# Overhead grab crane for a refuse pit

**Who needs it**
- Waste-to-energy plants, to mix refuse in the pit and feed the furnace hopper.
- A lost crane stops the furnace. It works round the clock in dust, damp and corrosive air.

**Duty**
- 11 t on the ropes, grab included.
- 5 m³ bites of refuse weighing up to 1.1 t/m³.
- Weigh every bite to within 100 kg.
- At full load: hoist 40 m/min, long travel 55 m/min, cross travel 40 m/min.
- Grab travel: 27 m in height, 16 m along the pit, 11 m across it.
- Sag at mid-span under full load: at most 1/800 of the span.

**What it must fit**
- Runway rails 16.5 m apart, between walls 18 m apart. We supply 24.5 m of runway on each side.
- Each wall has five cast-in plates, spaced 4.5, 7.0, 6.9 and 5.5 m apart. Greatest wheel load: 150 kN.
- 3.6 m of free height above the runway rail, everything included.
- The hopper's rim lies 6.5 m below the rail. The raised grab must pass over it, and the open grab must fit its 5.2 m square mouth.
- Supply: 380 V, 50 Hz, three-phase, 315 A. Motor control stands in the plant's electrical room.

**People**
- The operator sits in a control room; nobody rides on the crane.
- Fitters need walkways, railings and headroom to EN ISO 14122.
- An emergency stop must set every brake without software.

**Volume and maker**
- 20 cranes a year.
- The maker is a steel fabrication shop. Its lathe can't swing a crane wheel or a winch drum, and its paint line can't take the longest weldments.

**Design reasoning**

## What 11 tonnes asks for

The ropes carry 11,000 × 9.81 = 108 kN. Five cubic metres at 1.1 t/m³ is 5.5 t, so the grab may weigh 5.5 t. I aim for 4.4 t with its oil, which leaves 6.6 t for refuse. For the structure I allow 10 t for the trolley and 14 t for the bridge, both estimates.

## Two girders, with the ropes between them

One box girder would carry 21 t. In the section chosen below it would sag 28 mm, against 20.6 mm allowed. Two girders also let the ropes fall between them.

Each girder is a box 915 mm deep and 450 mm wide, with 12 mm flanges and 8 mm webs. The hoist stands 340 mm off the trolley's centre, so one girder takes 60 % of the load and half the trolley: 11.6 t, or on average 57 kN on each of two wheels 2.72 m apart. With I = 3.15 × 10⁹ mm⁴ the sag is 15.5 mm. Bending, with 6 t of girder and walkway, is 517 kNm / 6.87 × 10⁶ mm³ = 75 MPa. A rolled HE 900 A is stiff enough, but weighs 252 kg/m against 197, and has under a fifth of the box's sideways stiffness when the bridge brakes. A 16 mm camber is cut into the webs.

The girder ends rest on top of the end carriages. Eight M20 bolts and two dowels hold each joint, and the seat carries the weight.

## Wheels and the wall plates

With the trolley hard over, the worst bridge wheel carries about 133 kN. On the longest runway bay that gives 133 × 7 / 4 = 233 kNm, or 47 MPa in the 720 mm deep beam. Knee braces over each wall bracket take the side force.

The 500 mm bridge wheels and 315 mm trolley wheels share one bearing, 22216, and one housing. At 66.5 kN a bearing and 41 rpm, a dynamic rating of about 240 kN gives (240/66.5)^3.33 = 72 million turns, about 29,000 hours at constant full load, before side thrust. With a bolted end plate off, a wheel set rolls out of its box.

Two 5.5 kW gearmotors drive the bridge with 9.6 kN. Rolling drag of 1 % on 35 t takes 3.4 kN, and the rest gives 0.18 m/s². Two 2.2 kW units drive the trolley with 5 kN.

## One winch for four ropes

A grab closed by ropes needs a second drum and drive, because its closing ropes also lift the load. I close the grab with oil instead. One winch is then enough, but a power cable must follow the grab.

Four 18 mm ropes carry 27 kN each. At 0.33 × 18² × 1,770 = 189 kN breaking load, the factor is 7. The drum's rope circle is 568 mm, so the load asks for 108 × 0.284 = 30.7 kNm. A 110 kW motor through 56:1 gives 37 kNm and 47 m/min. The shoe brake on the fast shaft holds 2,500 Nm against 548 Nm of load.

Thirty metres of lift takes 16.8 turns, and about three dead turns stay on at the bottom. Two ropes fall straight from the drum and two run over sheaves. They leave the trolley 1.6 m apart and reach the grab 0.48 m apart, which damps swing. A yoke and two equalising beams share the load among them.

## A drum the lathe can't turn

Grooves would normally be turned in one thick shell. Here the shell is rolled from 20 mm plate and left plain. Each rope's groove is cast into three steel segments, 14 mm thick, which are welded on and dressed at the seams: twelve in all. Even with the whole load at mid-length, bending is 108 × 2.455 / 4 = 66 kNm, or 16 MPa in the shell. Wheels are sand cast, milled and ground for the same reason.

The drum hangs between a barrel coupling on the gearbox and one self-aligning bearing, so a small error of line bends neither.

## Weighing between two frames

The ropes have no fixed end to weigh, and a cell under the drum bearing would miss what the sheaves carry. So the trolley has two tiers. The lower runs on the wheels, the upper carries the hoist, and four 10 t load cells stand between them. The worst cell sees about 6 t. Guide pins take side forces, and washers 3 mm clear of their seats stop the upper frame lifting off.

## Six tines for tangled refuse

Two jaws meet along a wide edge, which must cut through mattresses and sacks. Six pointed tines push between them. Each has a 100/70 mm cylinder with 400 mm of stroke, which gives 157 kN at 200 bar. Its lever about the hinge grows from 303 mm open to 426 mm closed, so a tip 2.1 m away presses with 23 to 32 kN.

The tines open by 56°. The bowl is about 1.5 m deep at a mean radius of 1.06 m, or 5.3 m³. A 22 kW motor drives a pump of 60 L/min inside the oil tank. Filling six cylinders takes 18.9 L, so closing takes 19 s.

Tines are boxes of S355 plate with wear-steel tips. Their 42CrMo4 pins run in bronze bushes, and a folded guard covers each rod.

## Cables that follow

Six cables hang in a festoon along the wall, and six more behind the far girder. The grab's cable winds on a reel chained to the drum. Sprockets of 63 and 83 teeth match the speeds: 375 mm × 63/83 = 285 mm, against the ropes' 284 mm. The height limiter sits on the drum's own shaft, so a broken chain doesn't blind it.

## Twenty a year

No press die pays at this volume. Plate is laser or plasma cut, bent or rolled, and welded. Seats that must line up are bored or ground after welding. S355 carries the loads; walkways and railings are mostly S235. Long weldments are sprayed on the floor. Motors, gearbox, brake, bearings, cylinders, cable carriers and sensors are bought.

## Building and reaching it

Runways go up first. Girders are welded upside down, then bolted to the carriages. The lower trolley frame, load cells, upper frame and winch follow, and the grab is hung last. The chain guard lifts off in two halves, each under 25 kg. A hand hole under the tank gives access to the pump's pipe.

## Verdict on each target

**Load and bite.** 11 t: met by the hoist, 30.7 of 37 kNm. 5 m³ at 1.1 t/m³: met by estimate, with 5.3 m³ and 6.6 t. Weighing to 100 kg: to be tested.

**Speeds.** Met: 47, 65 and 50 m/min.

**Travel.** Met: 30 m of lift, 18.2 m along the pit and 12.5 m across.

**Sag and wheel load.** Sag: met by calculation, with 15.5 mm. Wheel load: 133 kN, and less than 1 kN more for the girders' railings and the trolley's toe boards, which weigh 0.25 t in all. The drum brake and the trolley's missing railings and ladder, named below, come on top, so it must be worked out again with them. Both figures rest on estimated masses. Everything, runways included, comes to about 43 t.

**Building.** The rail spacing, walls, runway length and cast-in plates are matched, but the wall festoon's eight arms and the supply box need wall plates of their own, and each walkway's gate needs a landing. Height is met: the wall festoon is highest, at 3.2 m. Hopper: met, with the raised tips 5.6 m below the rail and the open grab 4.6 m across.

**Supply.** Met: the motors draw 205 + 24 + 10 + 42 = 281 A. The trolley's share is 257 A, so its cabinet, rated 250 A, must be a size larger.

**People.** Met on the walkways, but for two points at the gates: at least 711 mm clear where people walk, about 500 mm past an open gate, handrails 1,137 mm high and 2.1 m of headroom. On their inner sides the girder alone would stand 550 mm high, not 1,100 mm, so a railing on each girder makes up the height, to 1,107 mm. The trolley passes about 50 mm from it, so the supply is locked off before anyone walks there. Two misses are left. The gates' top rails are 1,093 mm high, not 1,100 mm, and must be raised by 10 mm. The festoon's track reaches 0.2 m across the far walkway's gate, and its end must be moved clear, with the anchor and cables there. Missed on the trolley: its deck lies 1.55 m above the walkways, with railings and toe boards at two ends only, and no ladder. It needs railings and toe boards all round, and a gated ladder at one parking place, where the walkway's outer railing must be raised to guard the climber's back. How the railings on the other two sides pass the brake, the height limiter, the lifting eyes and the festoon's cables has to be worked out. Headroom over the deck is 3.6 − 1.79 = 1.81 m, not 2.1 m. The operator works from the control room. Stop buttons, gates, top limit and overspeed switch are to be wired straight into the main contactor's circuit, so that loss of power sets every brake without software. That circuit belongs in your electrical room and isn't in the model; it must be drawn, and the stop tried on each brake.

**Round-the-clock life in pit air.** To be tested. Weld fatigue and rope life must be worked out first: the ropes' factor of 7 is below the 9 that ISO 4308-1 asks for the hardest duty, M8, which would need stronger ropes.

Four weak spots remain. The only hoist brake is on the fast shaft, so a broken gearbox would drop the load. A spring-applied brake must also act on the drum, set by the stop circuit and by an overspeed switch on the drum's shaft; its torque, above 30.7 kNm, and its room have to be worked out. The tank has no oil cooler, so steady work may overheat it. The heat of round-the-clock work must be worked out, a cooler sized for it and a place found where refuse can't strike it; with the bowl full, 11 − 4.4 − 5.3 × 1.1 = 0.8 t is left for it. Closing in 19 s is slow; the time of a whole feeding cycle, and from it the pump's size, must be worked out. The ropes' V narrows with depth, so the grab swings more at the pit floor; the travel drives' ramps must be worked out for that depth.

The model that follows doesn't yet have the drum brake, the railings and toe boards on the trolley's other two sides, the ladder, the raised walkway railing behind it, the oil cooler, the larger trolley cabinet, the raised gates or the festoon's moved end. The crane isn't released until all are in and the trolley's deck has its 2.1 m of headroom. Can your building give 3.9 m of free height above the runway rail at the trolley's parking place? Can it also take the extra wall plates and the two landings?

design.py (build123d, millimetres) builds the pieces and their assembly, and ends with product, the parts list, where each made piece names the folder of its shop programs. Part 1 of 6:

FILE: design.py
"""11 t double-girder refuse crane, span 16.5 m, with a weighing trolley and a 5 m3 hydraulic orange peel grab."""

from math import asin, atan2, cos, degrees, hypot, pi, radians, sin, tan

from build123d import *


# Heights (_H) count from the top of the runway rail. Rows of a round piece are (diameter, from, to) along its axis.
SPAN = 16500
RAIL_Z = 7564.3  # puts the closed tips on z = 0; the pit lies below
LIFT_UP, LIFT_DOWN = 2000, 28000  # 30 m of lift
LEAD_IN = 1
EDGE_BREAK = 0.5  # the free cut edges of flanges, decks and toe boards are ground at 45 degrees
SIDES = (-1, 1)
HEX = {10: (16, 6.4, 8.4), 12: (18, 7.5, 10.8), 16: (24, 10, 14.8), 20: (30, 12.5, 18), 24: (36, 15, 21.5)}  # ISO 4017 and 4032: flats, head, nut
CLEAR = {3: 3.2, 4: 4.5, 8: 9, 10: 11, 12: 13.5, 16: 17.5, 20: 22, 24: 28}
KEYS = {40: (12, 8, 5), 55: (16, 10, 6), 60: (18, 11, 7), 80: (22, 14, 9), 85: (22, 14, 9), 145: (36, 20, 12)}  # DIN 6885 by shaft: width, height, depth in the shaft
KEY_PLAY, KEY_GRIP, TIGHT = 0.4, 0.02, 0.05  # keyseats are P9, and keyed hubs are shrunk on hot
GREASER, GREASER_TAP, GREASE_WAY = (6, 1, 5.5), 9, 5  # DIN 71412 A: thread, pitch, length
LOCK_WASHER = (25.4, 17, 3.4)  # DIN 25201 for M16
FLANGE_BOLT = (20, 70, 43, 3)  # DIN 6921: thread, length, flange and its thickness

# Runway
RUNWAY_L, RUNWAY_Y = 24500, -1850
RUNWAY_TOP_W, RUNWAY_BOTTOM_W, RUNWAY_FLANGE_T = 460, 400, 15
RUNWAY_WEB_D, RUNWAY_WEB_T = 690, 10
STIFFENER_W, STIFFENER_T, STIFFENER_BAYS, SNIPE = 180, 10, (4, 6, 6, 5), 25  # bays from corbel to corbel
BRACE_FOOT, BRACE_T = 550, 12  # knee braces on the wall side take the side forces into the corbels
RAIL_D, RAIL_L = 140, 11950
RAIL_HALF = [(57, 0), (57, 12), (40, 12), (7, 27), (7, 98), (35, 106), (35, 134), (29, 140)]  # P43 rail
CLIP_PITCH, CLIP_PAIRS, CLIP_L = 560, 21, 80
FISH_L, FISH_IN, FISH_T, FISH_BOLT_H, FISH_BOLT_ZS, FISH_RAIL_HOLE = 450, 10, 20, 62.5, (56, 166), 25
CLIP = [(57, 0), (110, 0), (110, 14), (80, 28), (42, 28), (42, 12), (57, 12)]
WALL_X, CORBEL_YS = 9000, (-13800, -9300, -2300, 4600, 10100)
CORBEL_L, CORBEL_W, CORBEL_NOSE, CORBEL_ANGLE, CORBEL_T, CORBEL_R = 1000, 480, 540, 55, 10, 30
RUNWAY_STOP, RUNWAY_STOP_L = (200, 200, 12), 780

# Wheel sets: bridge, trolley, rope drum and cable reel share one bearing unit
BOX_HALF, BOX_WEB_T, BOX_PLATE_W, BOX_PLATE_T = 130, 20, 250, 12
BOX_INSIDE = BOX_HALF - BOX_WEB_T
BEARING_D, BEARING_OD, BEARING_Z, BEARING_END = 80, 140, 108, 141  # 22216
FLOAT = 3  # one bearing of each shaft is located by two rings; the other floats this far each way
CIRCLIP, CIRCLIP_GROOVE = (76.5, 7.4, 2.5), (76.5, BEARING_END, BEARING_END + 2.65)  # DIN 471 for 80: bore, width, thickness
BEARING_SEAT, WHEEL_BORE, WHEEL_SEAT, COLLAR_D, NECK_D, NECK_END = 80.02, 85, 85.06, 95, 70, 180
HOUSING_BORE, HOUSING_D, HOUSING_Z, HOUSING_FACE, COVER_FACE, COVER_TOP = 180, 260, 90, 150, 162, 172
HOUSING_BOLTS = [(x * 76, y * 76) for x in SIDES for y in SIDES]
AXLE_SLOT = 100
INNER_SEAL, OUTER_SEAL = (COLLAR_D, 120, 12), (NECK_D, 90, 10)  # DIN 3760
HOUSING_ROWS = [(HOUSING_BORE - 0.06, HOUSING_Z, BOX_HALF), (HOUSING_D, BOX_HALF, HOUSING_FACE)]
HOUSING_BORES = [(INNER_SEAL[1], HOUSING_Z, BEARING_Z - FLOAT), (BEARING_OD, BEARING_Z - FLOAT, HOUSING_FACE)]
COVER_ROWS = [(BEARING_OD - 0.2, BEARING_END + FLOAT + 0.1, HOUSING_FACE), (HOUSING_D, HOUSING_FACE, COVER_FACE), (150, COVER_FACE, COVER_TOP)]
COVER_RECESS, COVER_GREASE_DEPTH = (124, BEARING_END + FLOAT + 0.1, 160), 70
WHEEL_W, WHEEL_FLANGE, WHEEL_HUB_D, WHEEL_RIM, WHEEL_RIM_W = 140, 20, 150, 40, 136
WHEEL_WEB, WHEEL_DRAFT, WHEEL_FILLET, WHEEL_HOLE = 40, 7, 10, CLEAR[8]
BRIDGE_WHEEL_D, BRIDGE_TREAD, TROLLEY_WHEEL_D, TROLLEY_TREAD = 500, 90, 315, 75
FLANGE_TAPER, FLANGE_ROOT, FLANGE_TIP = 10, 5, 4
AXLE_END = BEARING_END + 8
AXLE_ROWS = [(BEARING_SEAT, -AXLE_END, -BEARING_Z), (COLLAR_D, -BEARING_Z, -WHEEL_W / 2), (WHEEL_SEAT, -WHEEL_W / 2, WHEEL_W / 2 - 1), (BEARING_SEAT, WHEEL_W / 2 - 1, AXLE_END)]
WHEEL_KEY_L, DRIVE_KEY_L, DRIVE_KEY_Z = 100, 100, 260
TORQUE_ARM, TORQUE_POST_D, TORQUE_POST_L, TORQUE_LUG_T = 215, 50, 70, 20
TORQUE_BUSH, TORQUE_BUSH_Z, TORQUE_PIN_D, TORQUE_EYE = (75, 40, 68), 186, 80, (100, 60)  # bush: outside, bore, length; eye: outside, length
TAP_DEPTH, TAP_DRILL_DEPTH = 36, 44  # blind M16 holes
END_WASHER_D, END_WASHER_T = 90, 10
BRIDGE_DRIVE = dict(bore=60, wide=320, deep=210, offset=260, motor_d=260, motor_l=520)
TROLLEY_DRIVE = dict(bore=40, wide=220, deep=160, offset=180, motor_d=190, motor_l=430)

# End carriages
CARRIAGE_L, CARRIAGE_LOW_H, CARRIAGE_TOP_H, BRIDGE_WHEELBASE = 5340, 60, 610, 4600
CARRIAGE_FLOOR_L, CARRIAGE_BAFFLES, BAFFLE_T = 3960, (-1850, -1450, 1450, 1850), 10
HAND_HOLE_D = 160
END_PLATE_W, END_PLATE_T, SWEEP_W, SWEEP_GAP, SWEEP_RISE = 290, 20, 110, 15, 140
BRIDGE_BUFFER, BRIDGE_BUFFER_H = (200, 150), 500
TROLLEY_BUFFER, TROLLEY_BUFFER_H = (100, 80), 1020
CARRIAGE_END_HS, TRUCK_END_HS, END_TAP, END_TAP_DRILL = (170, 560), (1070, 1150), 24, 30  # M10 bolts of the end plates

# Girders
GAUGE, GIRDER_TOP_H, GIRDER_LOW_H, GIRDER_W = 3300, 790, -125, 450
FLANGE_T, WEB_T, WEB_GAP = 12, 8, 400
TAPER_X, TAPER_ANGLE, TAPER_R = 7250, 20, 40
CAMBER, SPLICE_X = 16, 3200  # a girder is level between its flange splices, and falls by the camber to each end
JOINT_W, JOINT_T, JOINT_LOW_H = 680, 22, 150
JOINT_BOLT_Y, JOINT_MID_H, JOINT_PITCH, DOWEL, NUT_BAR = 280, 375, 110, (25, 40), (60, 400, 30)
JOINT_BOLTS = [(s * JOINT_BOLT_Y, JOINT_MID_H + (i - 1.5) * JOINT_PITCH) for s in SIDES for i in range(4)]
JOINT_DOWELS = [(s * JOINT_BOLT_Y, JOINT_MID_H) for s in SIDES]
GIRDER_END = SPAN / 2 - BOX_HALF - JOINT_T
NOSE_END = SPAN / 2 + 140
CAMBER_ANGLE = degrees(atan2(CAMBER, NOSE_END - SPLICE_X))
DIAPHRAGMS, DIAPHRAGM_PITCH, DIAPHRAGM_D, DIAPHRAGM_T, MANHOLE = 12, 1320, 850, 6, (220, 460, 80)
RAIL_DIAPHRAGM_D, RAIL_DIAPHRAGM_T, RAIL_BAYS, NOSE_DIAPHRAGM_X = 140, 12, 3, 8220
WEB_ANGLE, WEB_ANGLE_L, WEB_ANGLE_DROP = (50, 50, 5), 4900, 250
TROLLEY_RAIL, TROLLEY_RAIL_R, TROLLEY_RAIL_L, END_RAIL_L = (60, 40), 5, SPLICE_X, 4775
STOP_X, STOP_W, STOP_D, STOP_T, STOP_RIB_L = 7980, 200, 450, 20, 230
TROLLEY_RAIL_H = GIRDER_TOP_H + TROLLEY_RAIL[1]

# Walkways
WALK_L, WALK_H, WALK_T, WALK_EDGE_Y = 15500, 240, 4, 2710
WALK_IN_Y = GAUGE / 2 + WEB_GAP / 2 + WEB_T
FASCIA_LOW_H, FASCIA_D, FASCIA_T = 140, 220, 6
WALK_W = WALK_EDGE_Y - FASCIA_T - WALK_IN_Y
BRACKETS, BRACKET_PITCH, BRACKET_T, BRACKET_NOSE = 17, 880, 12, 90
BRACKET = [(0, 0), (0, -335), (60, -335), (150, -150), (WALK_W, -BRACKET_NOSE), (WALK_W, 0)]
POST, POST_PITCH, END_POST_X = (40, 40, 3), 1750, 7380
GATE_POST_X, GATE_HINGE_X, GATE_L, GATE_HS, GATE_SWING = 6690, 7325, 550, (860, 1320), 80  # each walkway is boarded from a landing, through a gate at one end
POST_XS = [-END_POST_X, *((i - 3.5) * POST_PITCH for i in range(8)), GATE_POST_X, END_POST_X]
RAIL_THIRD = (END_POST_X + GATE_POST_X) / 3
RETURN_X, RETURN_POST_Y, RETURN_R = WALK_L / 2 + FASCIA_T + POST[0] / 2, 1985, 70  # the rails turn across the ends to a post beside the girder
HANDRAIL, HANDRAIL_H, KNEE_RAIL, KNEE_RAIL_HS, KNEE_HOLE = (33.7, 3.2), 1360, (26.9, 2.6), (520, 915), 27.5
KNEE_HOLE_ZS = [h - FASCIA_LOW_H + 0.2 for h in KNEE_RAIL_HS]  # the rails lie low in their holes
POST_L, POST_COPE = HANDRAIL_H - FASCIA_LOW_H - 8, HANDRAIL[0] + 0.1
GIRDER_RAIL_HS, GIRDER_RAIL_L, GIRDER_POST_MID = (1050, 1330), 5130, 47  # a railing on each girder makes up the guard on the walkway's inner side
GIRDER_POST = [(0, 600), (0, 745), (22, 745), (22, 1322), (72, 1322), (72, 680)]  # from the web's face; it passes the flange's edge without touching it
LOAD_PLATE, LOAD_PLATE_H = (560, 350, 2), 325
LOAD_PLATE_BOLTS = [(s * 250, 300) for s in SIDES]
LIGHT_X, LIGHT_Y, LIGHT_BOLT_X, LIGHT_DROP, LIGHT_TILT, LIGHT_BODY = 4790, 2560, 150, 240, 25, (500, 380, 130)
LIGHT_LEAD_Y, LEAD_HOLE, LEAD_GLAND = 2045, 20.5, (20, 1.5, 12)  # EN 62444 gland: thread, pitch, length
SONAR_X, SONAR_H, SENSOR_THREAD = 1120, 200, 30
JUNCTION_X, JUNCTION_H = 6930, 590
PAD_T = 15

# Festoons
TRACK_W, TRACK_WALL, TRACK_SLOT = 63, 4, 14
SADDLE_R, SADDLE_W, SADDLE_DROP, TOW_DROP, TOW_PIN_D, TOW_PIN_L, TOW_SLOT = 140, 220, 330, 70, 30, 220, 80
CARRIER_L, CARRIER_BUFFER, TOW_ROPE_D, TOW_ROPE_SAG = 420, (50, 45), 6, 0.88  # over the buffers; tow ropes hang higher than the cables, and draw the carriers
WALL_TRACK_X, WALL_TRACK_H, WALL_TRACK_L, WALL_TRACK_Y = -8560, 3070, 26200, -3800
WALL_CARRIERS = [-16550, -13250, -10800, -8130, -5060, -1800, GAUGE / 2]  # anchor, five carriers, tow carrier
WALL_SHARES, WALL_SAGS = (0.255, 0.435, 0.635, 0.8, 0.92), (2200, 1750, 1650, 1600, 1450, 1300)
WALL_ARMS, WALL_ARM_PITCH, WALL_ARM_L = 8, 3650, 500
LIGHT_TUBE, MAST, MAST_X, MAST_TOP_H = (60, 60, 4), (120, 120, 6), -8315, 3040
BRIDGE_TRACK_Y, BRIDGE_TRACK_H, BRIDGE_TRACK_L, BRIDGE_TRACK_X = 2950, 1630, 14900, 550
BRIDGE_ANCHOR_X, BRIDGE_LOOPS, BRIDGE_SAG = -6600, 4, 1760
TRACK_POST_X, TRACK_POST_PITCH, TRACK_POSTS, FIRST_POST_TOP_H, TRACK_ARM_L = -6720, 2880, 6, 2480, 300
TRACK_POST_XS = [TRACK_POST_X + i * TRACK_POST_PITCH for i in range(TRACK_POSTS)]
TRACK_POST_TOP_H = BRIDGE_TRACK_H + TRACK_W + LIGHT_TUBE[1]
TOW_X, TOW_RISER_Y, TOW_DROPPER_Y, TOW_LOW_H = 1460, 1800, 3160, 1510
TOW_ARM_H = WALK_H + 2100  # headroom to EN ISO 14122-2
SUPPLY_H = 1500
FESTOON_DS, FESTOON_LANES = (22, 22, 22, 25, 28, 25), (-82, -54, -26, 26, 58, 90)  # three hoist cores, pump, other power, signals

# Trolley, lower frame: x counts from the middle of its wheelbase
TROLLEY_X, TROLLEY_WHEELBASE = -1760, 2720
TROLLEY_AXLE_H = TROLLEY_RAIL_H + TROLLEY_WHEEL_D / 2
TRUCK_HALF, TRUCK_LOW_H, TRUCK_SEAT_H, TRUCK_TOP_H, TRUCK_ARCH_H = 1630, 850, 1180, 1318, 1142
TRUCK_TOP_HALF, TRUCK_ARCH_HALF, TRUCK_STEP_X = 1020, 940, 1080
SEAT_L, SEAT_T = 540, 20
TIE, TIE_XS, TIE_H = (200, 150, 8), (-620, 220), 1230
LOAD_PAD = (580, 300, 30)
CELL_TALL, CELL_FOOT_T, CELL_BOLTS = 150, 20, [(s * 95, 0) for s in SIDES]
GUIDE_X, GUIDE_D, GUIDE_L, GUIDE_PLAY = 205, 70, 203, 1  # a washer under each pin, 3 below the seat, holds the frames together

# Trolley, upper frame
FRAME_LOW_H = TRUCK_SEAT_H + SEAT_T + CELL_TALL + LOAD_PAD[2]
CROSS_BEAM, CROSS_XS, CROSS_L = (400, 400, 8), (-1400, 1620), 3700
SIDE_BEAM, MID_BEAM, MID_X = (300, 400, 8), (200, 400, 8), -350
FRAME_TOP_H = FRAME_LOW_H + CROSS_BEAM[1]
DECK_T, CAP_T = 10, 8
DECK_H = FRAME_TOP_H + DECK_T
DECK_RIB_XS, DECK_RIB = (-990, -730, -400, 430), (50, 200, 10)
EYE_XS, EYE_Y, EYE_RISE, EYE_R, EYE_HOLE, EYE_T = (-1320, 1600), 1780, 130, 70, 60, 20
GUARD_XS, GUARD_POST_YS, GUARD_TOP_H, GUARD_LOOP = (-1560, 1780), (-1450, 0, 1450), 2960, (3640, 530, 110)
POST_FOOT = (80, 140, 10)
DECK_TOE_D = 140  # it stands 130 above the deck, which leaves less than 500 below the knee rail
POST_LOW_H = DECK_H + POST_FOOT[2]

# Hoist
AXIS_H, DRUM_X, MOTOR_X, REEL_X = 2380, -780, 140, 1110
GEARBOX_Y, GEARBOX_HALF, GEARBOX_WALL, BOSS_D, BOSS_HALF, FOOT_DROP = -1230, 200, 16, 440, 280, 400
GEARBOX = [(-400, -250), (-250, -FOOT_DROP), (1180, -FOOT_DROP), (1180, 130), (1060, 240), (250, 400), (-130, 400), (-400, 210)]
GEAR_STAGES = [(40, 160), (54, 216), (100, 350)]  # pitch radii of pinion and wheel, 56:1 in all
GEAR_XS = [MOTOR_X - DRUM_X - sum(map(sum, GEAR_STAGES[:i])) for i in range(4)]
GEAR_LANES, GEAR_JOURNALS = [(95, 170), (-170, -70), (-60, 85)], (60, 70, 100, 160)
GEARBOX_FOOT_X, GEARBOX_BOLTS, FOOT_T = 1100, [(x * 50, y * 255) for x in SIDES for y in SIDES], 30
INPUT_D, INPUT_L, INPUT_Z, OUTPUT_D, OUTPUT_L, OUTPUT_Z = 55, 110, 240, 145, 250, 330
CRADLE_W, CRADLE_T, CRADLE_Z, CRADLE_HORN, CRADLE_SHOULDER = 630, 40, 235, 48, 60
CAP_BAND, CAP_EAR, CAP_GAP, CAP_BOLT_X = 22, 90, 1, (BOSS_D + CRADLE_HORN) / 2  # the gap lets a cap squeeze its boss
SHIM = (90, 60, 3)  # the pads are faced after welding, and the machines are lined up on shims
TOOLING_HOLE, CRADLE_TOOLING, FLANGE_TOOLING = 9, (260, -220), (80, 305)  # holes that hold cradle and drive flange on the mill
LOW_STOOL, LOW_PAD_W, LOW_PAD_T, GEARBOX_STOOL_L, BRAKE_STOOL_L = (160, 160, 10), 220, 27, 580, 870
BRAKE_Y, BRAKE_D, BRAKE_W, BRAKE_STOOL_X = -1690, 500, 200, 140
BRAKE_BASE_W, BRAKE_BOLTS = 320, [(x * 370, y * 128) for x in SIDES for y in SIDES]
STOOL_RIB = (75, 140, 10)
THRUSTER_X, COUPLING_D = 640, 200
MOTOR_Y, MOTOR_D, MOTOR_L, MOTOR_SHAFT_D, MOTOR_SHAFT_L, MOTOR_DROP, MOTOR_FEET_Z = -195, 620, 1030, 80, 170, 315, 419  # IEC 315 S
MOTOR_FEET_X, MOTOR_FOOT_T, MOTOR_BOLTS = 254, 36, [(0, s * 203) for s in SIDES]
MOTOR_STOOL, MOTOR_STOOL_L, MOTOR_PAD = (150, 250, 10), 850, (170, 560, 22)
ROPE_D, DRUM_D, DRUM_WALL, DRUM_L, DRUM_Y = 18, 550, 20, 2280, 340
GROOVE_PITCH, GROOVE_R, GROOVE_DEPTH, GROOVE_START = 22, 10, 7, 74  # DIN 15061; two grooves of each hand
ROPE_TURNS = 22  # the last turn of a rope skips a groove, where the clamps' bolts stand
ANCHOR_ANGLES, SKIP_ANGLE, SKIP_LIFT = range(-90, 356, 5), 90, 10  # that turn, from where it climbs out of its groove
SLEEVE_T, SLEEVE_ARC, SLEEVE_PITCH, SLEEVE_GAP = 14, 119, (ROPE_TURNS + 2) * GROOVE_PITCH, 6  # the lathe can't swing the drum, so each rope's groove is in a split sleeve
SLEEVE_L, SLEEVE_CROWNS = SLEEVE_PITCH - SLEEVE_GAP, (60, 180, 300)
GROOVE_STARTS = (GROOVE_START, GROOVE_START + SLEEVE_PITCH)
ROPE_R, DRUM_OD = (DRUM_D + ROPE_D) / 2, DRUM_D + 2 * GROOVE_DEPTH
DRUM_SHELL_D = DRUM_OD - 2 * SLEEVE_T
DRUM_BORE = DRUM_SHELL_D - 2 * DRUM_WALL
CLAMP_ANGLES, CLAMP_SIZE, CLAMP_RISE = (-15, -45), (50, 66, 20), 12  # a clamp stands clear of the drum, and bears on two turns of its rope
DRUM_FLANGE_D, DRUM_DISC_T, DRUM_DISC_IN, DRIVE_FLANGE_T, WELD_PLAY, ROOT_GAP = 680, 20, 250, 40, 0.4, 0.1
BARREL_FLANGE, BARREL_FLATS, BARREL_SPIGOT, BARREL_HUB_D, BARREL_SEAT = (450, 25), 400, 340, 240, 10  # barrel coupling to SEB 666 212; its flats lie in a slot of the drive flange
BARREL_SLOT = BARREL_FLATS + 0.6  # the coupling is turned against its flats in the lifting direction before its bolts are tightened
BARREL_BOLT_R, BARREL_BOLT_ANGLES = 200, (-45, 0, 45, 135, 180, 225)
BARREL_Y = DRUM_Y - DRUM_L / 2 - DRIVE_FLANGE_T + BARREL_SEAT
STUB_D, STUB_END, STUB_KEY = 60, 250, (50, 220)  # key: length, middle
STUB_ROWS = [(BEARING_SEAT, BEARING_Z, AXLE_END), (NECK_D, AXLE_END, NECK_END), (STUB_D, NECK_END, STUB_END)]
JOURNAL_D, JOURNAL_SHOULDER, JOURNAL_WELD = 160, 80, 20  # it stands in two discs, with a fillet weld of this leg on each
JOURNAL_ROWS = [(JOURNAL_D, -DRUM_DISC_IN - 2 * DRUM_DISC_T - JOURNAL_WELD, JOURNAL_SHOULDER), (COLLAR_D, JOURNAL_SHOULDER, BEARING_Z), *STUB_ROWS]
PEDESTAL_BASE, PEDESTAL_TOP, PEDESTAL_OVER, PEDESTAL_RIB, PEDESTAL_RIB_X = 560, 300, 135, (130, 380, 20), 150
SOLE = (620, SIDE_BEAM[0], 30)  # the drum's pedestal stands on a plate that bridges the side beam from wall to wall
SOLE_H = DECK_H + SOLE[2]
SHEAVE_X, SHEAVE_H, SHEAVE_R, SHEAVE_HUB, SHEAVE_BAY, SHEAVE_BAY_Y = 330, 1600, 225, 140, 620, 750
SHEAVE_RIM, SHEAVE_HOOD = SHEAVE_R + 25, (5, 96, 6)  # hood: gap to the rim, angle, thickness
BEARER_D, BEARER_T, TRIMMER_X = 300, 20, 630
PAID_TURNS = 1.75  # turns of each rope that are paid out
ROPE_GUARD, ROPE_GUARD_GAP, ROPE_GUARD_NOTCH, ROPE_GUARD_POST_Y = (140, 2060, 12), 3, (90, 90), 800
CHAIN_PITCH, CHAIN_ROLLER, CHAIN_PLATE, SPROCKET_T, DRUM_TEETH, REEL_TEETH = 25.4, 15.88, 10, 15, 63, 83  # ISO 606 16B, 222 links
CHAIN_Y = BARREL_Y - BARREL_FLANGE[1] - SPROCKET_T / 2
STAY, STAY_XS, STAY_Y = (60, 40), (-150, 430), -755  # two stays carry the tensioner and the guards; their heights count from the hoist's axis
TENSIONER_H, TENSIONER_D, TENSIONER_SHOE, CHAIN_KINK = 170, 78, 50, (-290, 247)  # the shoe presses the slack strand down to the kink
CHAIN_GUARD_R, CHAIN_GUARD_W, CHAIN_GUARD_T, GUARD_SPLIT_X = 370, 75, 1.5, 300
GUARD_RIM_T, GUARD_FOOT_L, GUARD_FOOT_BOLTS = 3, 110, [(x, 0) for x in (-10, 30)]
GUARD_TAB, HANDLE = (50, 160, 6), (10, 130, 55, 20)  # handle: rod, length, height, bend
GUARD_GAP, HOOD_R, HOOD_T, HOOD_SKIRT, HOOD_L, HOOD_PLATE = 8, 112, 3, 150, 644, (640, 380, 5)
REEL_D, REEL_T, REEL_L, REEL_Y, REEL_FLANGE_D, REEL_FLANGE_T, REEL_CABLE_D = 711, 5, 800, -300, 900, 12, 36
REEL_NEAR_Y, REEL_FAR_Y, REEL_BORE = -870, 120, 40
REEL_HUB_D, REEL_HUB_T = 260, 20  # a hub on each flange spreads the bending of its shaft
REEL_SHAFT_Z, REEL_TAIL_Z, REEL_ENTRY, REEL_SLOT, REEL_TURNS, REEL_PITCH = -200, -50, 110, (150, 70), 14, 40
SET_SCREW = (6, 10)
SET_SCREW_AT = (-STUB_D / 2 - SET_SCREW[1], 0, NECK_END + 5)
SLIP_RING, LIMITER = (340, 280), (180, 180)  # diameter, length
BEACON_AT, CABLE_WELL, CELL_WELL, TOP_LIMIT_AT = (970, -1670), (950, 1050), (700, 1460), (20, 450)
LIMIT_SWITCH, LIMIT_WEIGHT, LIMIT_WEIGHT_H = (160, 100, 90), (110, 44, 90), -620  # the weight rides round an inner rope, whose top clip lifts it
DECK_WELLS = [(*CABLE_WELL, 100, 480), (*CELL_WELL, 160, 70), (-1020, DRUM_Y, 220, 1140), (740, REEL_Y + 40, 150, 800), *((365, DRUM_Y + s * SHEAVE_BAY_Y, 470, SHEAVE_BAY + BEARER_T) for s in SIDES)]

# Terminal boxes: width, height, depth, and rows of glands as (face, height, the cables' diameters)
SUPPLY_BOX = (600, 500, 240, [("front", 60, FESTOON_DS)])
BRIDGE_BOX = (600, 1400, 240, [("back", 450, FESTOON_DS), ("back", 190, (6, 6, 12, 28, *FESTOON_DS)), ("front", 60, (6,))])
TROLLEY_BOX = (800, 500, 240, [("front", 60, (6, 10, 6, 8, 16, 9, 16, 9, 6, 6, 10, 9, 8, 45)), ("back", 60, (8, 12, REEL_CABLE_D)), *(("end", 440 - 35 * i, FESTOON_DS[i:i + 2]) for i in (0, 2, 4))])
JUNCTION_BOX, GRAB_BOX = (220, 340, 120), (150, 150, 130)
JUNCTION_GLANDS = [(-65, 35, 25), (0, 35, 30), (65, 35, 25), (-85, 82, 12), (-30, 82, 12), (30, 82, 12), (85, 82, 12)]  # x, z and bore: M32, M40, M32 and four M20; spare ones are plugged
BRIDGE_BOX_X, TROLLEY_BOX_AT, GLAND_L, LUG_OUT, LUG_T = -7530, (1280, 1050), 30, 20, 8
SUM_BOX, SUM_BOX_AT, SUM_WALL, SUM_BOSS, SUM_LEAD_Z = (180, 130, 55), (700, 1650), 4, 12, 19
BOARD, BOARD_HOLES = (130, 80, 1.6), [(x * 60, y * 20) for x in SIDES for y in SIDES] + [(0, -20), (0, 20)]
CELL_TERMINAL_XS, TERMINAL_Y = (-45, -15, 15, 45), 33
LID_SCREWS = [(x * 81, y * 56) for x in SIDES for y in SIDES]
SWITCH_BRACKET, SWITCH_HOLES, VANE = (160, 100, 10), [(s * 40, 60) for s in SIDES], (50, 50, 5)
VANE_L, VANE_SHORT, BRIDGE_SWITCH_H, TROLLEY_SWITCH_H, TROLLEY_SWITCH_X = 2500, 100, 80, 910, 1130
SWITCH_OFFSET, EARTH_STUD = BOX_HALF + SWITCH_HOLES[0][1], (0, 22)

# Grab: (radius, height) count from its axis and from the closed tips
GRAB_X, GRAB_H, TINES = -280, -7600, 6
TINE_ANGLES = [-90 + 360 / TINES * i for i in range(TINES)]
HINGE, ROD_PIN, TOP_PIN = (520, 2050), (960, 2080), (520, 3350)
HINGE_D, HINGE_R, CYLINDER_PIN_D, EAR_R, PIN_PLAY, PIN_HEAD = 70, 110, 50, 80, 0.1, 22
KEEPER, KEEPER_BITE, KEEPER_BOLT = (40, 110, 8), 8, 35  # DIN 15058
BOSS_OD, BOSS_L, BUSH_OD, BUSH_L, BUSH_FLANGE, LUG_GAP, LUG_THICK = 130, 200, 85, 45, (110, 5), 211, 25
CHEEK_GAP, CHEEK_T, BACK_T, BACK_INSET, SHELL_T = 160, 12, 10, 8, 10
TINE_CAP_T = 6  # caps close the box of each tine
BELLY_CENTRE, BELLY_R, BELLY_ANGLES, BELLY_LEGS = (730, 950), 560, (42, 156), (760, 880)  # angles count outward from straight up
BACK_CENTRE, BACK_R, BACK_ANGLES, BACK_LEGS = (680, 1040), 850, (54, 167), (590, 480)
SHELL_EDGE = [(0, 108), (870, 108), (1080, 450), (1600, 385)]  # half-widths along the flat shell
SHELL_RADII, SHELL_END, CHEEK_TOE = (120, 230, 2500), 55, 680
TIP, TIP_OUT = (380, 220, 30, 25), 110  # length, root width, point width, thickness
GUSSET_OUT, GUSSET_SIDE, GUSSET_RISE, GUSSET_T, GUSSET_GAP = 1505, 405, 27, 8, 1.5
CYLINDER_BORE, CYLINDER_OD, ROD_D, STROKE, PISTON_L, BORE_END, BARREL_END, CYLINDER_EYE = 100, 127, 70, 400, 80, 670, 730, (90, 1)  # eye: outside, end play
CYLINDER_L = hypot(ROD_PIN[0] - TOP_PIN[0], ROD_PIN[1] - TOP_PIN[1])
PORT = (-92, 30, -245)
ROD_GUARD, ROD_GUARD_Z, ROD_GUARD_X, ROD_GUARD_R = (180, 165, 575, 5), 125, 85, 8  # width, depth, length, thickness
ROD_GUARD_BOLTS = [(s * 25, 165) for s in SIDES]
TANK_D, TANK_WALL, TANK_Z, TANK_TOP, TANK_FLOOR_D, TANK_FLOOR_T, LID_D, LID_T, LID_HOLE = 711, 12.5, 1920, 2605, 900, 20, 800, 45, 300
LID_TOP = TANK_TOP + LID_T
LID_TAP, LID_TAP_DRILL = 24, 32  # blind M12 holes, so that no thread leads into the oil
TANK_HATCH, TANK_COVER, COVER_BOLT_R, COVER_TAP, COVER_TAP_DRILL = 316, (410, 15), 188, 12, 15  # hand hole in the floor, with blind M10 holes
BELL_RING, PORT_RING, SQUEEZE, GROOVE_WIDTH = (330, 5), (26, 3), 0.2, 1.35  # ISO 3601 O-rings: bore, cord; squeeze and groove as shares of the cord
SHED_TOP, SHED_FOOT, SHED_T = (385, 2595), (535, 2260), 6
COLUMN_D, COLUMN_R, COLUMN_ANGLES = 70, 295, (45, 135, 225, 315)
COLUMN_SPIGOT, COLUMN_HOLE, COLUMN_BEVEL = 60, 61, (18, 25)  # a spigot at each end passes through its plate, and is welded from both sides
HEAD_Z, HEAD_T, HEAD_D, HEAD_HOLE, HEAD_DEPTH, HEAD_WALL, HEAD_BOLT_R = 3460, 45, 840, 480, 170, 20, 290
HEAD_LUG_GAP = CHEEK_GAP + 2 * CHEEK_T - 2 * LUG_THICK  # both ends of a cylinder take the same pin
HEAD_FLOOR_Z = HEAD_Z - HEAD_DEPTH  # a floor under the ring makes the head a box
BELL_D, BELL_T, BELL_BOLT_R, PUMP_MOTOR_D, PUMP_MOTOR_L, PUMP_GLAND = 460, 20, 208, 350, 640, (228, 48, 370)  # IEC 180 L
VALVE_X, VALVE_BLOCK, OIL_PORT, OIL_BORE = 302, (130, 280, 120), (277, -75), 20
VALVE_BOLTS = [(OIL_PORT[0] + x * 20, y * 125) for x in SIDES for y in SIDES]
VALVE_PORT_ZS = (90, 30)
PIPE, PIPE_LEG, PIPE_SEAT, PIPE_NUT, PUMP_OUTLET = (25, 2.5), 60, 23, (46, 24), (57, -420)  # ISO 8434-1 25S: tube, straight end, stop and nut
RETURN_PIPE, RETURN_PIPE_L, OIL_SWITCH_AT, SIGHT_Z = (48.3, 2.6), 450, (0, -295), 2500
FILTER_AT, FILTER_THREAD, FILTER_PORT, TILT_AT = (-300, 0), (33, 2, 18.5), (55, 0, 90), (0, 295)  # ISO 6149 stud end
BREATHER_AT, BREATHER = (-115, 275), (60, 90)  # diameter, height; it opens into the air above the oil
RETURN_HOSE_D, RETURN_HOSE_R, RETURN_PORT_Y = 35, 222, -95
MAIN_R, MAIN_TUBE, MAIN_ZS, MAIN_PORT, NIPPLE_L, HOSE_D = 353, (35, 4), (2860, 2920), 12, 45, 20
FEED_PORT, OIL_BAR = 24, 200
MAIN_PORTS = [(0, FEED_PORT), *((angle, MAIN_PORT) for angle in TINE_ANGLES)]
FEED_X = VALVE_X + VALVE_BLOCK[0] / 2 + PIPE_SEAT
PIPE_SADDLE = (55, 130, 25)
CROWN_D, CROWN_T, SWING_Z, SWING_LUG_W, CROWN_RIB = 680, 25, 3720, 400, (190, 110, 15)
CROWN_TOP = HEAD_Z + HEAD_T + CROWN_T
YOKE_HALF, YOKE_D, YOKE_END_T, TRUNNION_Z, TRUNNION_D = 250, 140, 25, 3950, 90
YOKE_T, YOKE_HEEL, YOKE_NOSE = 15, 105, (305, 45)  # at full swing a heel lands on the crown plate, and an equaliser on a nose
EQUALISER_Y, EQUALISER_BOSS_L, EQUALISER_GAP, EQUALISER_T, EQUALISER_RS, ROPE_PIN = 320, 100, 40, 15, (95, 60), (240, 70)
FIT_BOLT = (25, 63.5, 100)  # DIN 609 M24: shank, its length, whole length
ROPE_END_L, ROPE_CLIP_ZS, ROPE_LEAN, SWING = 800, (190, 370, 550, 730), 6, 15
THIMBLE_W = 28  # a spherical bearing in the thimble lets the rope lean sideways
HORN, HORN_D, HORN_T, HORN_TUBE, HORN_W = (600, 3750), 320, 12, (219, 6), 120
GRAB_PAD, GRAB_PAD_Z, GRAB_BOX_Z, REST_Z, REST_L, PLUG_L = (110, 390), 3265, 3330, 3110, 490, 80

X, Y, Z = Vector(1, 0, 0), Vector(0, 1, 0), Vector(0, 0, 1)
ON_BASE = (Align.CENTER, Align.CENTER, Align.MIN)
ON_EDGE = (Align.CENTER, Align.MIN)


# ---------------------------------------------------------------- places and sketches


def at(x=0, y=0, z=0, up=Z, along=None):
    """A place whose z points along up; where up is level, its y is upright."""
    if along is None:
        along = X if abs(up.Z) > 0.999 else Z.cross(up)
    return Plane((x, y, z), x_dir=along, z_dir=up).location


def spot(place, *point):
    return (place * Pos(*point)).position


def heading(place, way):
    return spot(place, *way) - place.position


def spread(count, pitch):
    return [(i - (count - 1) / 2) * pitch for i in range(count)]


def polar(radius, angle, centre=(0, 0)):
    return centre[0] + radius * cos(radians(angle)), centre[1] + radius * sin(radians(angle))


def circle_of(count, radius):
    return [polar(radius, 360 / count * (i + 0.5)) for i in range(count)]


def both_sides(half):
    return [*half, *((-x, y) for x, y in reversed(half))]


def outline(points, mode=Mode.ADD):
    turn = sum(a[0] * b[1] - a[1] * b[0] for a, b in zip(points, [*points[1:], points[0]]))
    Polygon(*(points if turn > 0 else points[::-1]), align=None, mode=mode)


def holes(points, d):
    with Locations(*points):
        Circle(d / 2, mode=Mode.SUBTRACT)


def link(a, ra, b, rb, mode=Mode.ADD):
    """Two circles and the web between their tangents."""
    way, lean = degrees(atan2(b[1] - a[1], b[0] - a[0])), 90 - degrees(asin((ra - rb) / hypot(b[0] - a[0], b[1] - a[1])))
    outline([polar(ra, way - lean, a), polar(rb, way - lean, b), polar(rb, way + lean, b), polar(ra, way + lean, a)], mode)
    for centre, radius in ((a, ra), (b, rb)):
        with Locations(centre):
            Circle(radius, mode=mode)


def tangent(point, centre, radius, side):
    """Where a line from point touches the circle; side 1 is anticlockwise of the point."""
    dx, dy = point[0] - centre[0], point[1] - centre[1]
    return polar(radius, degrees(atan2(dy, dx)) + side * (90 - degrees(asin(radius / hypot(dx, dy)))), centre)


def lug(root, centre, radius):
    """An eye that runs out in tangents to the ends of its root, which is listed anticlockwise."""
    outline([*root, tangent(root[-1], centre, radius, 1), tangent(root[0], centre, radius, -1)])
    with Locations(centre):
        Circle(radius)


def half_section(rows, bores=(), edge=LEAD_IN):
    """Half the section of a round piece, with its outer corners chamfered."""
    inside = [(d / 2, z) for d, *ends in bores for z in ends] or [(0, rows[0][1]), (0, rows[-1][2])]
    corners = [Vector(p) for p in [*((d / 2, z) for d, *ends in rows for z in ends), *reversed(inside)]]
    points = []
    for before, corner, after in zip([corners[-1], *corners], corners, [*corners[1:], corners[0]]):
        a, b = corner - before, after - corner
        broken = edge and corner.X > 0 and a.cross(b).Z > 0 and min(a.length, b.length) > 2.2 * edge
        points += [corner - a.normalized() * edge, corner + b.normalized() * edge] if broken else [corner]
    with BuildSketch(Plane.XZ) as section:
        outline([(p.X, p.Y) for p in points])
    return section.sketch


def rounds(rows, x=0, y=0, mode=Mode.ADD):
    for d, start, end in rows:
        with Locations((x, y, start)):
            Cylinder(d / 2, end - start, align=ON_BASE, mode=mode)


def block(xs, ys, zs, mode=Mode.ADD):
    with Locations((min(xs), min(ys), min(zs))):
        Box(*(abs(b - a) for a, b in (xs, ys, zs)), align=Align.MIN, mode=mode)


def peg(place, d, length, mode=Mode.ADD):
    with Locations(place):
        Cylinder(d / 2, length, align=ON_BASE, mode=mode)


def blind_m16(top):
    rounds([(16, top - TAP_DEPTH, top), (14, top - TAP_DRILL_DEPTH, top)], mode=Mode.SUBTRACT)


def grease_way(mouth, depth):
    """The tapped seat of a grease nipple, and the passage behind it."""
    for d, length in ((GREASER[0], GREASER_TAP), (GREASE_WAY, depth)):
        peg(mouth * Pos(0, 0, -length), d, length, Mode.SUBTRACT)


def box_section(w, h, wall):
    with BuildSketch() as section:
        RectangleRounded(w, h, 2 * wall)
        RectangleRounded(w - 2 * wall, h - 2 * wall, wall, mode=Mode.SUBTRACT)
    return section.sketch


def tube_section(d, wall):
    with BuildSketch() as section:
        Circle(d / 2)
        Circle(d / 2 - wall, mode=Mode.SUBTRACT)
    return section.sketch


def angle_section(w, h, wall):
    with BuildSketch() as section:
        outline([(0, 0), (w, 0), (w, wall), (wall, wall), (wall, h), (0, h)])
    return section.sketch


def bent_section(legs, radius, angle, t):
    """A strip seen on edge: it starts along x and folds up by angle between its legs."""
    with BuildSketch(Plane.XZ) as section:
        with BuildLine():
            point, way = (0, 0), 0
            Line(point, (0, t))
            for i, leg in enumerate(legs):
                end = polar(leg, way, point)
                for rise in (0, t):
                    Line(polar(rise, way + 90, point), polar(rise, way + 90, end))
                if i < len(legs) - 1:
                    centre = polar(radius + t, way + 90, end)
                    for r in (radius, radius + t):
                        CenterArc(centre, r, way - 90, angle)
                    way += angle
                    point = polar(radius + t, way - 90, centre)
            Line(end, polar(t, way + 90, end))
        make_face()
    return section.sketch


def key_outline(shaft, length, middle, grip=0):
    """A round-ended key on the floor of its seat, on the shaft's +x side."""
    width, _, depth = KEYS[shaft]
    with BuildSketch(Plane((shaft / 2 - depth, 0, middle), x_dir=Z, z_dir=X)) as seat:
        SlotOverall(length, width - grip)
    return seat.sketch


def keyway(shaft, start, end):
    width, height, depth = KEYS[shaft]
    block((0, shaft / 2 - depth + height + KEY_PLAY), (-width / 2, width / 2), (start, end), Mode.SUBTRACT)


def housing_seat(x, y, way):
    """The bore and tapped holes for a bearing housing, and the slot that lets its shaft in; way is the slot's angle."""
    holes([(x, y)], HOUSING_BORE)
    holes([(x + u, y + v) for u, v in HOUSING_BOLTS], 16)
    with Locations(Location((x, y), way)):
        Rectangle(3 * HOUSING_BORE, AXLE_SLOT, align=(Align.MIN, Align.CENTER), mode=Mode.SUBTRACT)


def keeper_offset(pin_d):
    return pin_d / 2 - KEEPER_BITE + KEEPER[0] / 2


def pin_seat(centre, d, way):
    """A pin's bore, and the tapped holes of its keeper above (1) or below (-1)."""
    holes([centre], d)
    holes([(centre[0] + s * KEEPER_BOLT, centre[1] + way * keeper_offset(d)) for s in SIDES], 12)


# ---------------------------------------------------------------- families of pieces


def flat_bar(length, width, t, points=(), d=0):
    with BuildPart() as bar:
        with BuildSketch():
            Rectangle(length, width)
            if points:
                holes(points, d)
        extrude(amount=t)
    return bar.part


def long_edges(part):
    """The edges that run along both sides of a strip that lies along x."""
    sides = part.edges().group_by(Axis.Y)
    return ShapeList([*sides[0], *sides[-1]]).filter_by(lambda edge: abs((edge % 0.5).X) > 0.5)


def dressed(strip):
    """Its long edges are broken; its ends stay square for their welds."""
    with BuildPart() as plate:
        add(strip)
        chamfer(long_edges(plate.part), EDGE_BREAK)
    return plate.part


def disc(d, bore, t, points=(), hole=0):
    with BuildPart() as plate:
        with BuildSketch():
            Circle(d / 2)
            if bore:
                holes([(0, 0)], bore)
            if points:
                holes(points, hole)
        extrude(amount=t)
    return plate.part


def rib(width, height, t):
    with BuildPart() as plate:
        with BuildSketch():
            outline([(0, 0), (width, 0), (width, t), (t, height), (0, height)])
        extrude(amount=t)
    return plate.part


def length_of(section, length):
    with BuildPart() as bar:
        extrude(section, amount=length)
    return bar.part


def turned(rows, bores=(), edge=LEAD_IN):
    with BuildPart() as piece:
        revolve(half_section(rows, bores, edge), Axis.Z)
    return piece.part


def hex_bolt(d, length):
    flats, head, _ = HEX[d]
    with BuildPart() as bolt:
        with BuildSketch():
            RegularPolygon(flats / 2, 6, major_radius=False)
        extrude(amount=head)
        rounds([(d, -length, 0)])
    return bolt.part


def hex_nut(d, flats, height):
    with BuildPart() as nut:
        with BuildSketch():
            RegularPolygon(flats / 2, 6, major_radius=False)
            holes([(0, 0)], d)
        extrude(amount=height)
    return nut.part


def parallel_key(shaft, length, middle):
    with BuildPart() as key:
        extrude(key_outline(shaft, length, middle), amount=KEYS[shaft][1])
    return key.part


def kept_pin(d, grip):
    """A pin through lugs that are grip across, slotted for a keeper plate."""
    with BuildPart() as pin:
        revolve(half_section([(d - PIN_PLAY, -grip - 3, PIN_HEAD)], edge=2), Axis.Z)
        block((d / 2 - KEEPER_BITE - 0.2, d), (-d, d), (-0.2, KEEPER[2] + 0.2), Mode.SUBTRACT)
    return pin.part


# ---------------------------------------------------------------- runway and festoons


def make_runway_top_flange():
    return dressed(flat_bar(RUNWAY_L, RUNWAY_TOP_W, RUNWAY_FLANGE_T))


def make_runway_bottom_flange():
    return dressed(flat_bar(RUNWAY_L, RUNWAY_BOTTOM_W, RUNWAY_FLANGE_T))


def make_runway_web():
    return flat_bar(RUNWAY_L, RUNWAY_WEB_D, RUNWAY_WEB_T)


def make_runway_stiffener():
    with BuildPart() as plate:
        with BuildSketch() as shape:
            Rectangle(STIFFENER_W, RUNWAY_WEB_D, align=(Align.MIN, Align.CENTER))
            chamfer(shape.vertices().group_by(Axis.X)[0], SNIPE)
        extrude(amount=STIFFENER_T)
    return plate.part


def make_runway_brace():
    """It stands over a corbel's side plate, and holds the web and the top flange; its weld stops short of the flange's edge."""
    low, top, toe = -RUNWAY_WEB_D / 2, RUNWAY_WEB_D / 2, RUNWAY_BOTTOM_W / 2 + STIFFENER_T
    with BuildPart() as plate:
        with BuildSketch() as shape:
            outline([(0, low), (toe, low), (toe, low - RUNWAY_FLANGE_T), (BRACE_FOOT, low - RUNWAY_FLANGE_T), (BRACE_FOOT, low + SNIPE), ((RUNWAY_TOP_W - RUNWAY_WEB_T) / 2 - BRACE_T, top), (0, top)])
            chamfer(shape.vertices().group_by(Axis.X)[0], SNIPE)
        extrude(amount=BRACE_T)
    return plate.part


def make_runway_rail():
    with BuildPart() as rail:
        with BuildSketch():
            outline(both_sides(RAIL_HALF))
        extrude(amount=RAIL_L)
        with Locations(*(at(0, FISH_BOLT_H, z, X) for z in FISH_BOLT_ZS)):
            Hole(FISH_RAIL_HOLE / 2, FISH_T)
    return rail.part


def make_fishplate():
    """It wedges between the rail's head and foot."""
    with BuildPart() as plate:
        with BuildSketch():
            with Locations((FISH_IN, 0)):
                Rectangle(FISH_T, 2 * FISH_BOLT_H, align=Align.MIN)
            outline(both_sides(RAIL_HALF), Mode.SUBTRACT)
        extrude(amount=FISH_L / 2, both=True)
        with Locations(*(at(0, FISH_BOLT_H, s * z, X) for s in SIDES for z in FISH_BOLT_ZS)):
            Hole(CLEAR[20] / 2)
    return plate.part


def make_rail_clip():
    with BuildPart() as clip:
        with BuildSketch():
            outline(CLIP)
        extrude(amount=CLIP_L / 2, both=True)
    return clip.part


def make_corbel_side():
    with BuildPart() as side:
        with BuildSketch():
            outline([(0, 0), (CORBEL_L, 0), (CORBEL_L, -CORBEL_NOSE), (0, -CORBEL_NOSE - CORBEL_L / tan(radians(CORBEL_ANGLE)))])
        extrude(amount=CORBEL_T)
    return side.part


def corbel_legs():
    return CORBEL_NOSE - CORBEL_R, round((CORBEL_L - 2 * CORBEL_R) / sin(radians(CORBEL_ANGLE)))


def make_corbel_soffit():
    with BuildPart() as soffit:
        extrude(bent_section(corbel_legs(), CORBEL_R, CORBEL_ANGLE, CORBEL_T), amount=CORBEL_W / 2, both=True)
    return soffit.part


def make_corbel_top():
    return flat_bar(CORBEL_L, CORBEL_W + 4 * CORBEL_T, RUNWAY_FLANGE_T)


def make_runway_stop():
    return length_of(box_section(*RUNWAY_STOP), RUNWAY_STOP_L)


def festoon_track(length):
    with BuildPart() as track:
        with BuildSketch(Plane.YZ):
            Rectangle(TRACK_W, TRACK_W, align=ON_EDGE)
            with Locations((0, TRACK_WALL)):
                Rectangle(TRACK_W - 2 * TRACK_WALL, TRACK_W - 2 * TRACK_WALL, align=ON_EDGE, mode=Mode.SUBTRACT)
            Rectangle(TRACK_SLOT, TRACK_W, mode=Mode.SUBTRACT)
        extrude(amount=length / 2, both=True)
    return track.part


def make_wall_track():
    return festoon_track(WALL_TRACK_L)


def make_bridge_track():
    return festoon_track(BRIDGE_TRACK_L)


def cable_saddle(rolling):
    """A saddle on a hanger plate with two buffers; it runs in the track on two rollers, or is clamped there by a block."""
    room = TRACK_W - 2 * TRACK_WALL
    with BuildPart() as saddle:
        with BuildSketch(Plane.XZ):
            with Locations((0, -SADDLE_DROP)):
                Circle(SADDLE_R)
                Circle(SADDLE_R - 4, mode=Mode.SUBTRACT)
                Rectangle(2 * SADDLE_R, SADDLE_R, align=(Align.CENTER, Align.MAX), mode=Mode.SUBTRACT)
        extrude(amount=SADDLE_W / 2, both=True)
        with BuildSketch(Plane.XZ):
            outline(both_sides([(30, SADDLE_R - SADDLE_DROP - 10), (30, -120), (165, -100), (165, -40), (90, -20), (90, 45)]))
            with Locations((0, -TOW_DROP)):
                SlotOverall(TOW_SLOT, TOW_PIN_D + 0.4, rotation=90, mode=Mode.SUBTRACT)
        extrude(amount=5, both=True)
        for s in SIDES:
            peg(at(s * CARRIER_L / 2, 0, -TOW_DROP, X * -s), *CARRIER_BUFFER)
        if rolling:
            for s in SIDES:
                peg(at(s * 60, room / 2 - 0.2, TRACK_WALL + room / 2 - 0.2, -Y), room - 0.4, room - 0.4)
        else:
            block((-90, 90), (-room / 2, room / 2), (TRACK_WALL, TRACK_WALL + room))
            block((-90, 90), (-room / 2, room / 2), (-10, 0))
    return saddle.part


def make_cable_carrier():
    return cable_saddle(True)


def make_festoon_anchor():
    return cable_saddle(False)


def make_wall_arm():
    return length_of(box_section(*LIGHT_TUBE), WALL_ARM_L)


def make_tow_mast():
    return length_of(box_section(*MAST), MAST_TOP_H - GIRDER_TOP_H)


def make_tow_pin():
    return turned([(TOW_PIN_D, 0, TOW_PIN_L)], edge=0)


def make_track_post():
    return length_of(box_section(*LIGHT_TUBE), TRACK_POST_TOP_H - WALK_H)


def make_anchor_post():
    return length_of(box_section(*LIGHT_TUBE), FIRST_POST_TOP_H - WALK_H)


def make_track_arm():
    return length_of(box_section(*LIGHT_TUBE), TRACK_ARM_L)


def make_tow_riser():
    return length_of(box_section(*LIGHT_TUBE), TOW_ARM_H - DECK_H)


def make_tow_arm():
    return length_of(box_section(*LIGHT_TUBE), TOW_DROPPER_Y - TOW_RISER_Y + LIGHT_TUBE[0])


def make_tow_dropper():
    return length_of(box_section(*LIGHT_TUBE), TOW_ARM_H - TOW_LOW_H)

# ---------------------------------------------------------------- wheel sets and travel drives


def wheel_blank(d, hub_w=WHEEL_W):
    """Half the section of a cast wheel before its tread is cut: hub, web and rim, with draft."""
    web, rim, edge, slope = WHEEL_WEB / 2, d / 2 - WHEEL_RIM, d / 2 + WHEEL_FLANGE, tan(radians(WHEEL_DRAFT))
    side = [(WHEEL_HUB_D / 2 - (hub_w / 2 - web) * slope, hub_w / 2), (WHEEL_HUB_D / 2, web), (rim, web), (rim + (WHEEL_RIM_W / 2 - web) * slope, WHEEL_RIM_W / 2), (edge - 2, WHEEL_RIM_W / 2)]
    with BuildSketch(Plane.XZ) as section:
        outline([(0, hub_w / 2), *side, (edge, 0), *((r, -z) for r, z in reversed(side)), (0, -hub_w / 2)])
        fillet(section.vertices().filter_by(lambda v: abs(abs(v.Y) - web) < 0.1), WHEEL_FILLET)
    return section.sketch


def web_holes(d):
    return circle_of(4, (d / 2 - WHEEL_RIM + WHEEL_HUB_D / 2) / 2)


def tread_section(d, tread):
    """The room between a wheel's flanges: they are tapered, and rounded at root and tip."""
    tip, half = d / 2 + WHEEL_FLANGE, tread / 2
    mouth = half + WHEEL_FLANGE * tan(radians(FLANGE_TAPER))
    side = [(d / 2, half), (tip, mouth), (tip, WHEEL_W / 2), (tip + WHEEL_FLANGE, WHEEL_W / 2)]
    with BuildSketch(Plane.XZ) as section:
        outline([*side, *((r, -z) for r, z in reversed(side))])
        for z, radius in ((half, FLANGE_ROOT), (mouth, FLANGE_TIP)):
            fillet(section.vertices().filter_by(lambda v: abs(abs(v.Y) - z) < 0.01), radius)
    return section.sketch


def crane_wheel(d, tread):
    half = WHEEL_W / 2
    with BuildPart() as wheel:
        revolve(wheel_blank(d), Axis.Z)
        Hole(WHEEL_BORE / 2)
        chamfer(wheel.edges(Select.LAST).filter_by(GeomType.CIRCLE), LEAD_IN)
        revolve(tread_section(d, tread), Axis.Z, mode=Mode.SUBTRACT)
        with Locations(*web_holes(d)):
            Hole(WHEEL_HOLE / 2)
        keyway(WHEEL_BORE, -half, half)
    return wheel.part


def make_bridge_wheel():
    return crane_wheel(BRIDGE_WHEEL_D, BRIDGE_TREAD)


def make_trolley_wheel():
    return crane_wheel(TROLLEY_WHEEL_D, TROLLEY_TREAD)


def drive_end(drive):
    return NECK_END + drive["deep"] + 10


def circlip_groove(side=1):
    root, *flanks = CIRCLIP_GROOVE
    flanks = sorted(side * z for z in flanks)
    revolve(half_section([(COLLAR_D, *flanks)], [(root, *flanks)], 0), Axis.Z, mode=Mode.SUBTRACT)


def wheel_axle(drive=None):
    stub = [(NECK_D, AXLE_END, NECK_END), (drive["bore"] - 0.02, NECK_END, drive_end(drive) - 1)] if drive else []
    with BuildPart() as axle:
        revolve(half_section(AXLE_ROWS + stub), Axis.Z)
        for s in SIDES:
            circlip_groove(s)
        extrude(key_outline(WHEEL_BORE, WHEEL_KEY_L, 0, KEY_GRIP), amount=WHEEL_BORE, mode=Mode.SUBTRACT)
        if drive:
            extrude(key_outline(drive["bore"], DRIVE_KEY_L, DRIVE_KEY_Z, KEY_GRIP), amount=WHEEL_BORE, mode=Mode.SUBTRACT)
            blind_m16(stub[-1][2])
    return axle.part


def make_idle_axle():
    return wheel_axle()


def make_bridge_drive_axle():
    return wheel_axle(BRIDGE_DRIVE)


def make_trolley_drive_axle():
    return wheel_axle(TROLLEY_DRIVE)


def make_wheel_key():
    return parallel_key(WHEEL_BORE, WHEEL_KEY_L, 0)


def make_bridge_drive_key():
    return parallel_key(BRIDGE_DRIVE["bore"], DRIVE_KEY_L, DRIVE_KEY_Z)


def make_trolley_drive_key():
    return parallel_key(TROLLEY_DRIVE["bore"], DRIVE_KEY_L, DRIVE_KEY_Z)


def make_axle_spacer():
    return turned([(COLLAR_D, WHEEL_W / 2, BEARING_Z)], [(BEARING_D + 0.2, WHEEL_W / 2, BEARING_Z)])


def cover_greaser():
    return at(0, HOUSING_D / 2, (HOUSING_FACE + COVER_FACE) / 2, Y)


def bolted_round(rows, bores, greased=False):
    with BuildPart() as piece:
        revolve(half_section(rows, bores), Axis.Z)
        with Locations(*HOUSING_BOLTS):
            Hole(CLEAR[16] / 2)
        if greased:
            grease_way(cover_greaser(), COVER_GREASE_DEPTH)
    return piece.part


def make_bearing_housing():
    return bolted_round(HOUSING_ROWS, HOUSING_BORES)


def make_blind_cover():
    return bolted_round(COVER_ROWS, [COVER_RECESS, (0, COVER_RECESS[2], COVER_TOP)], greased=True)
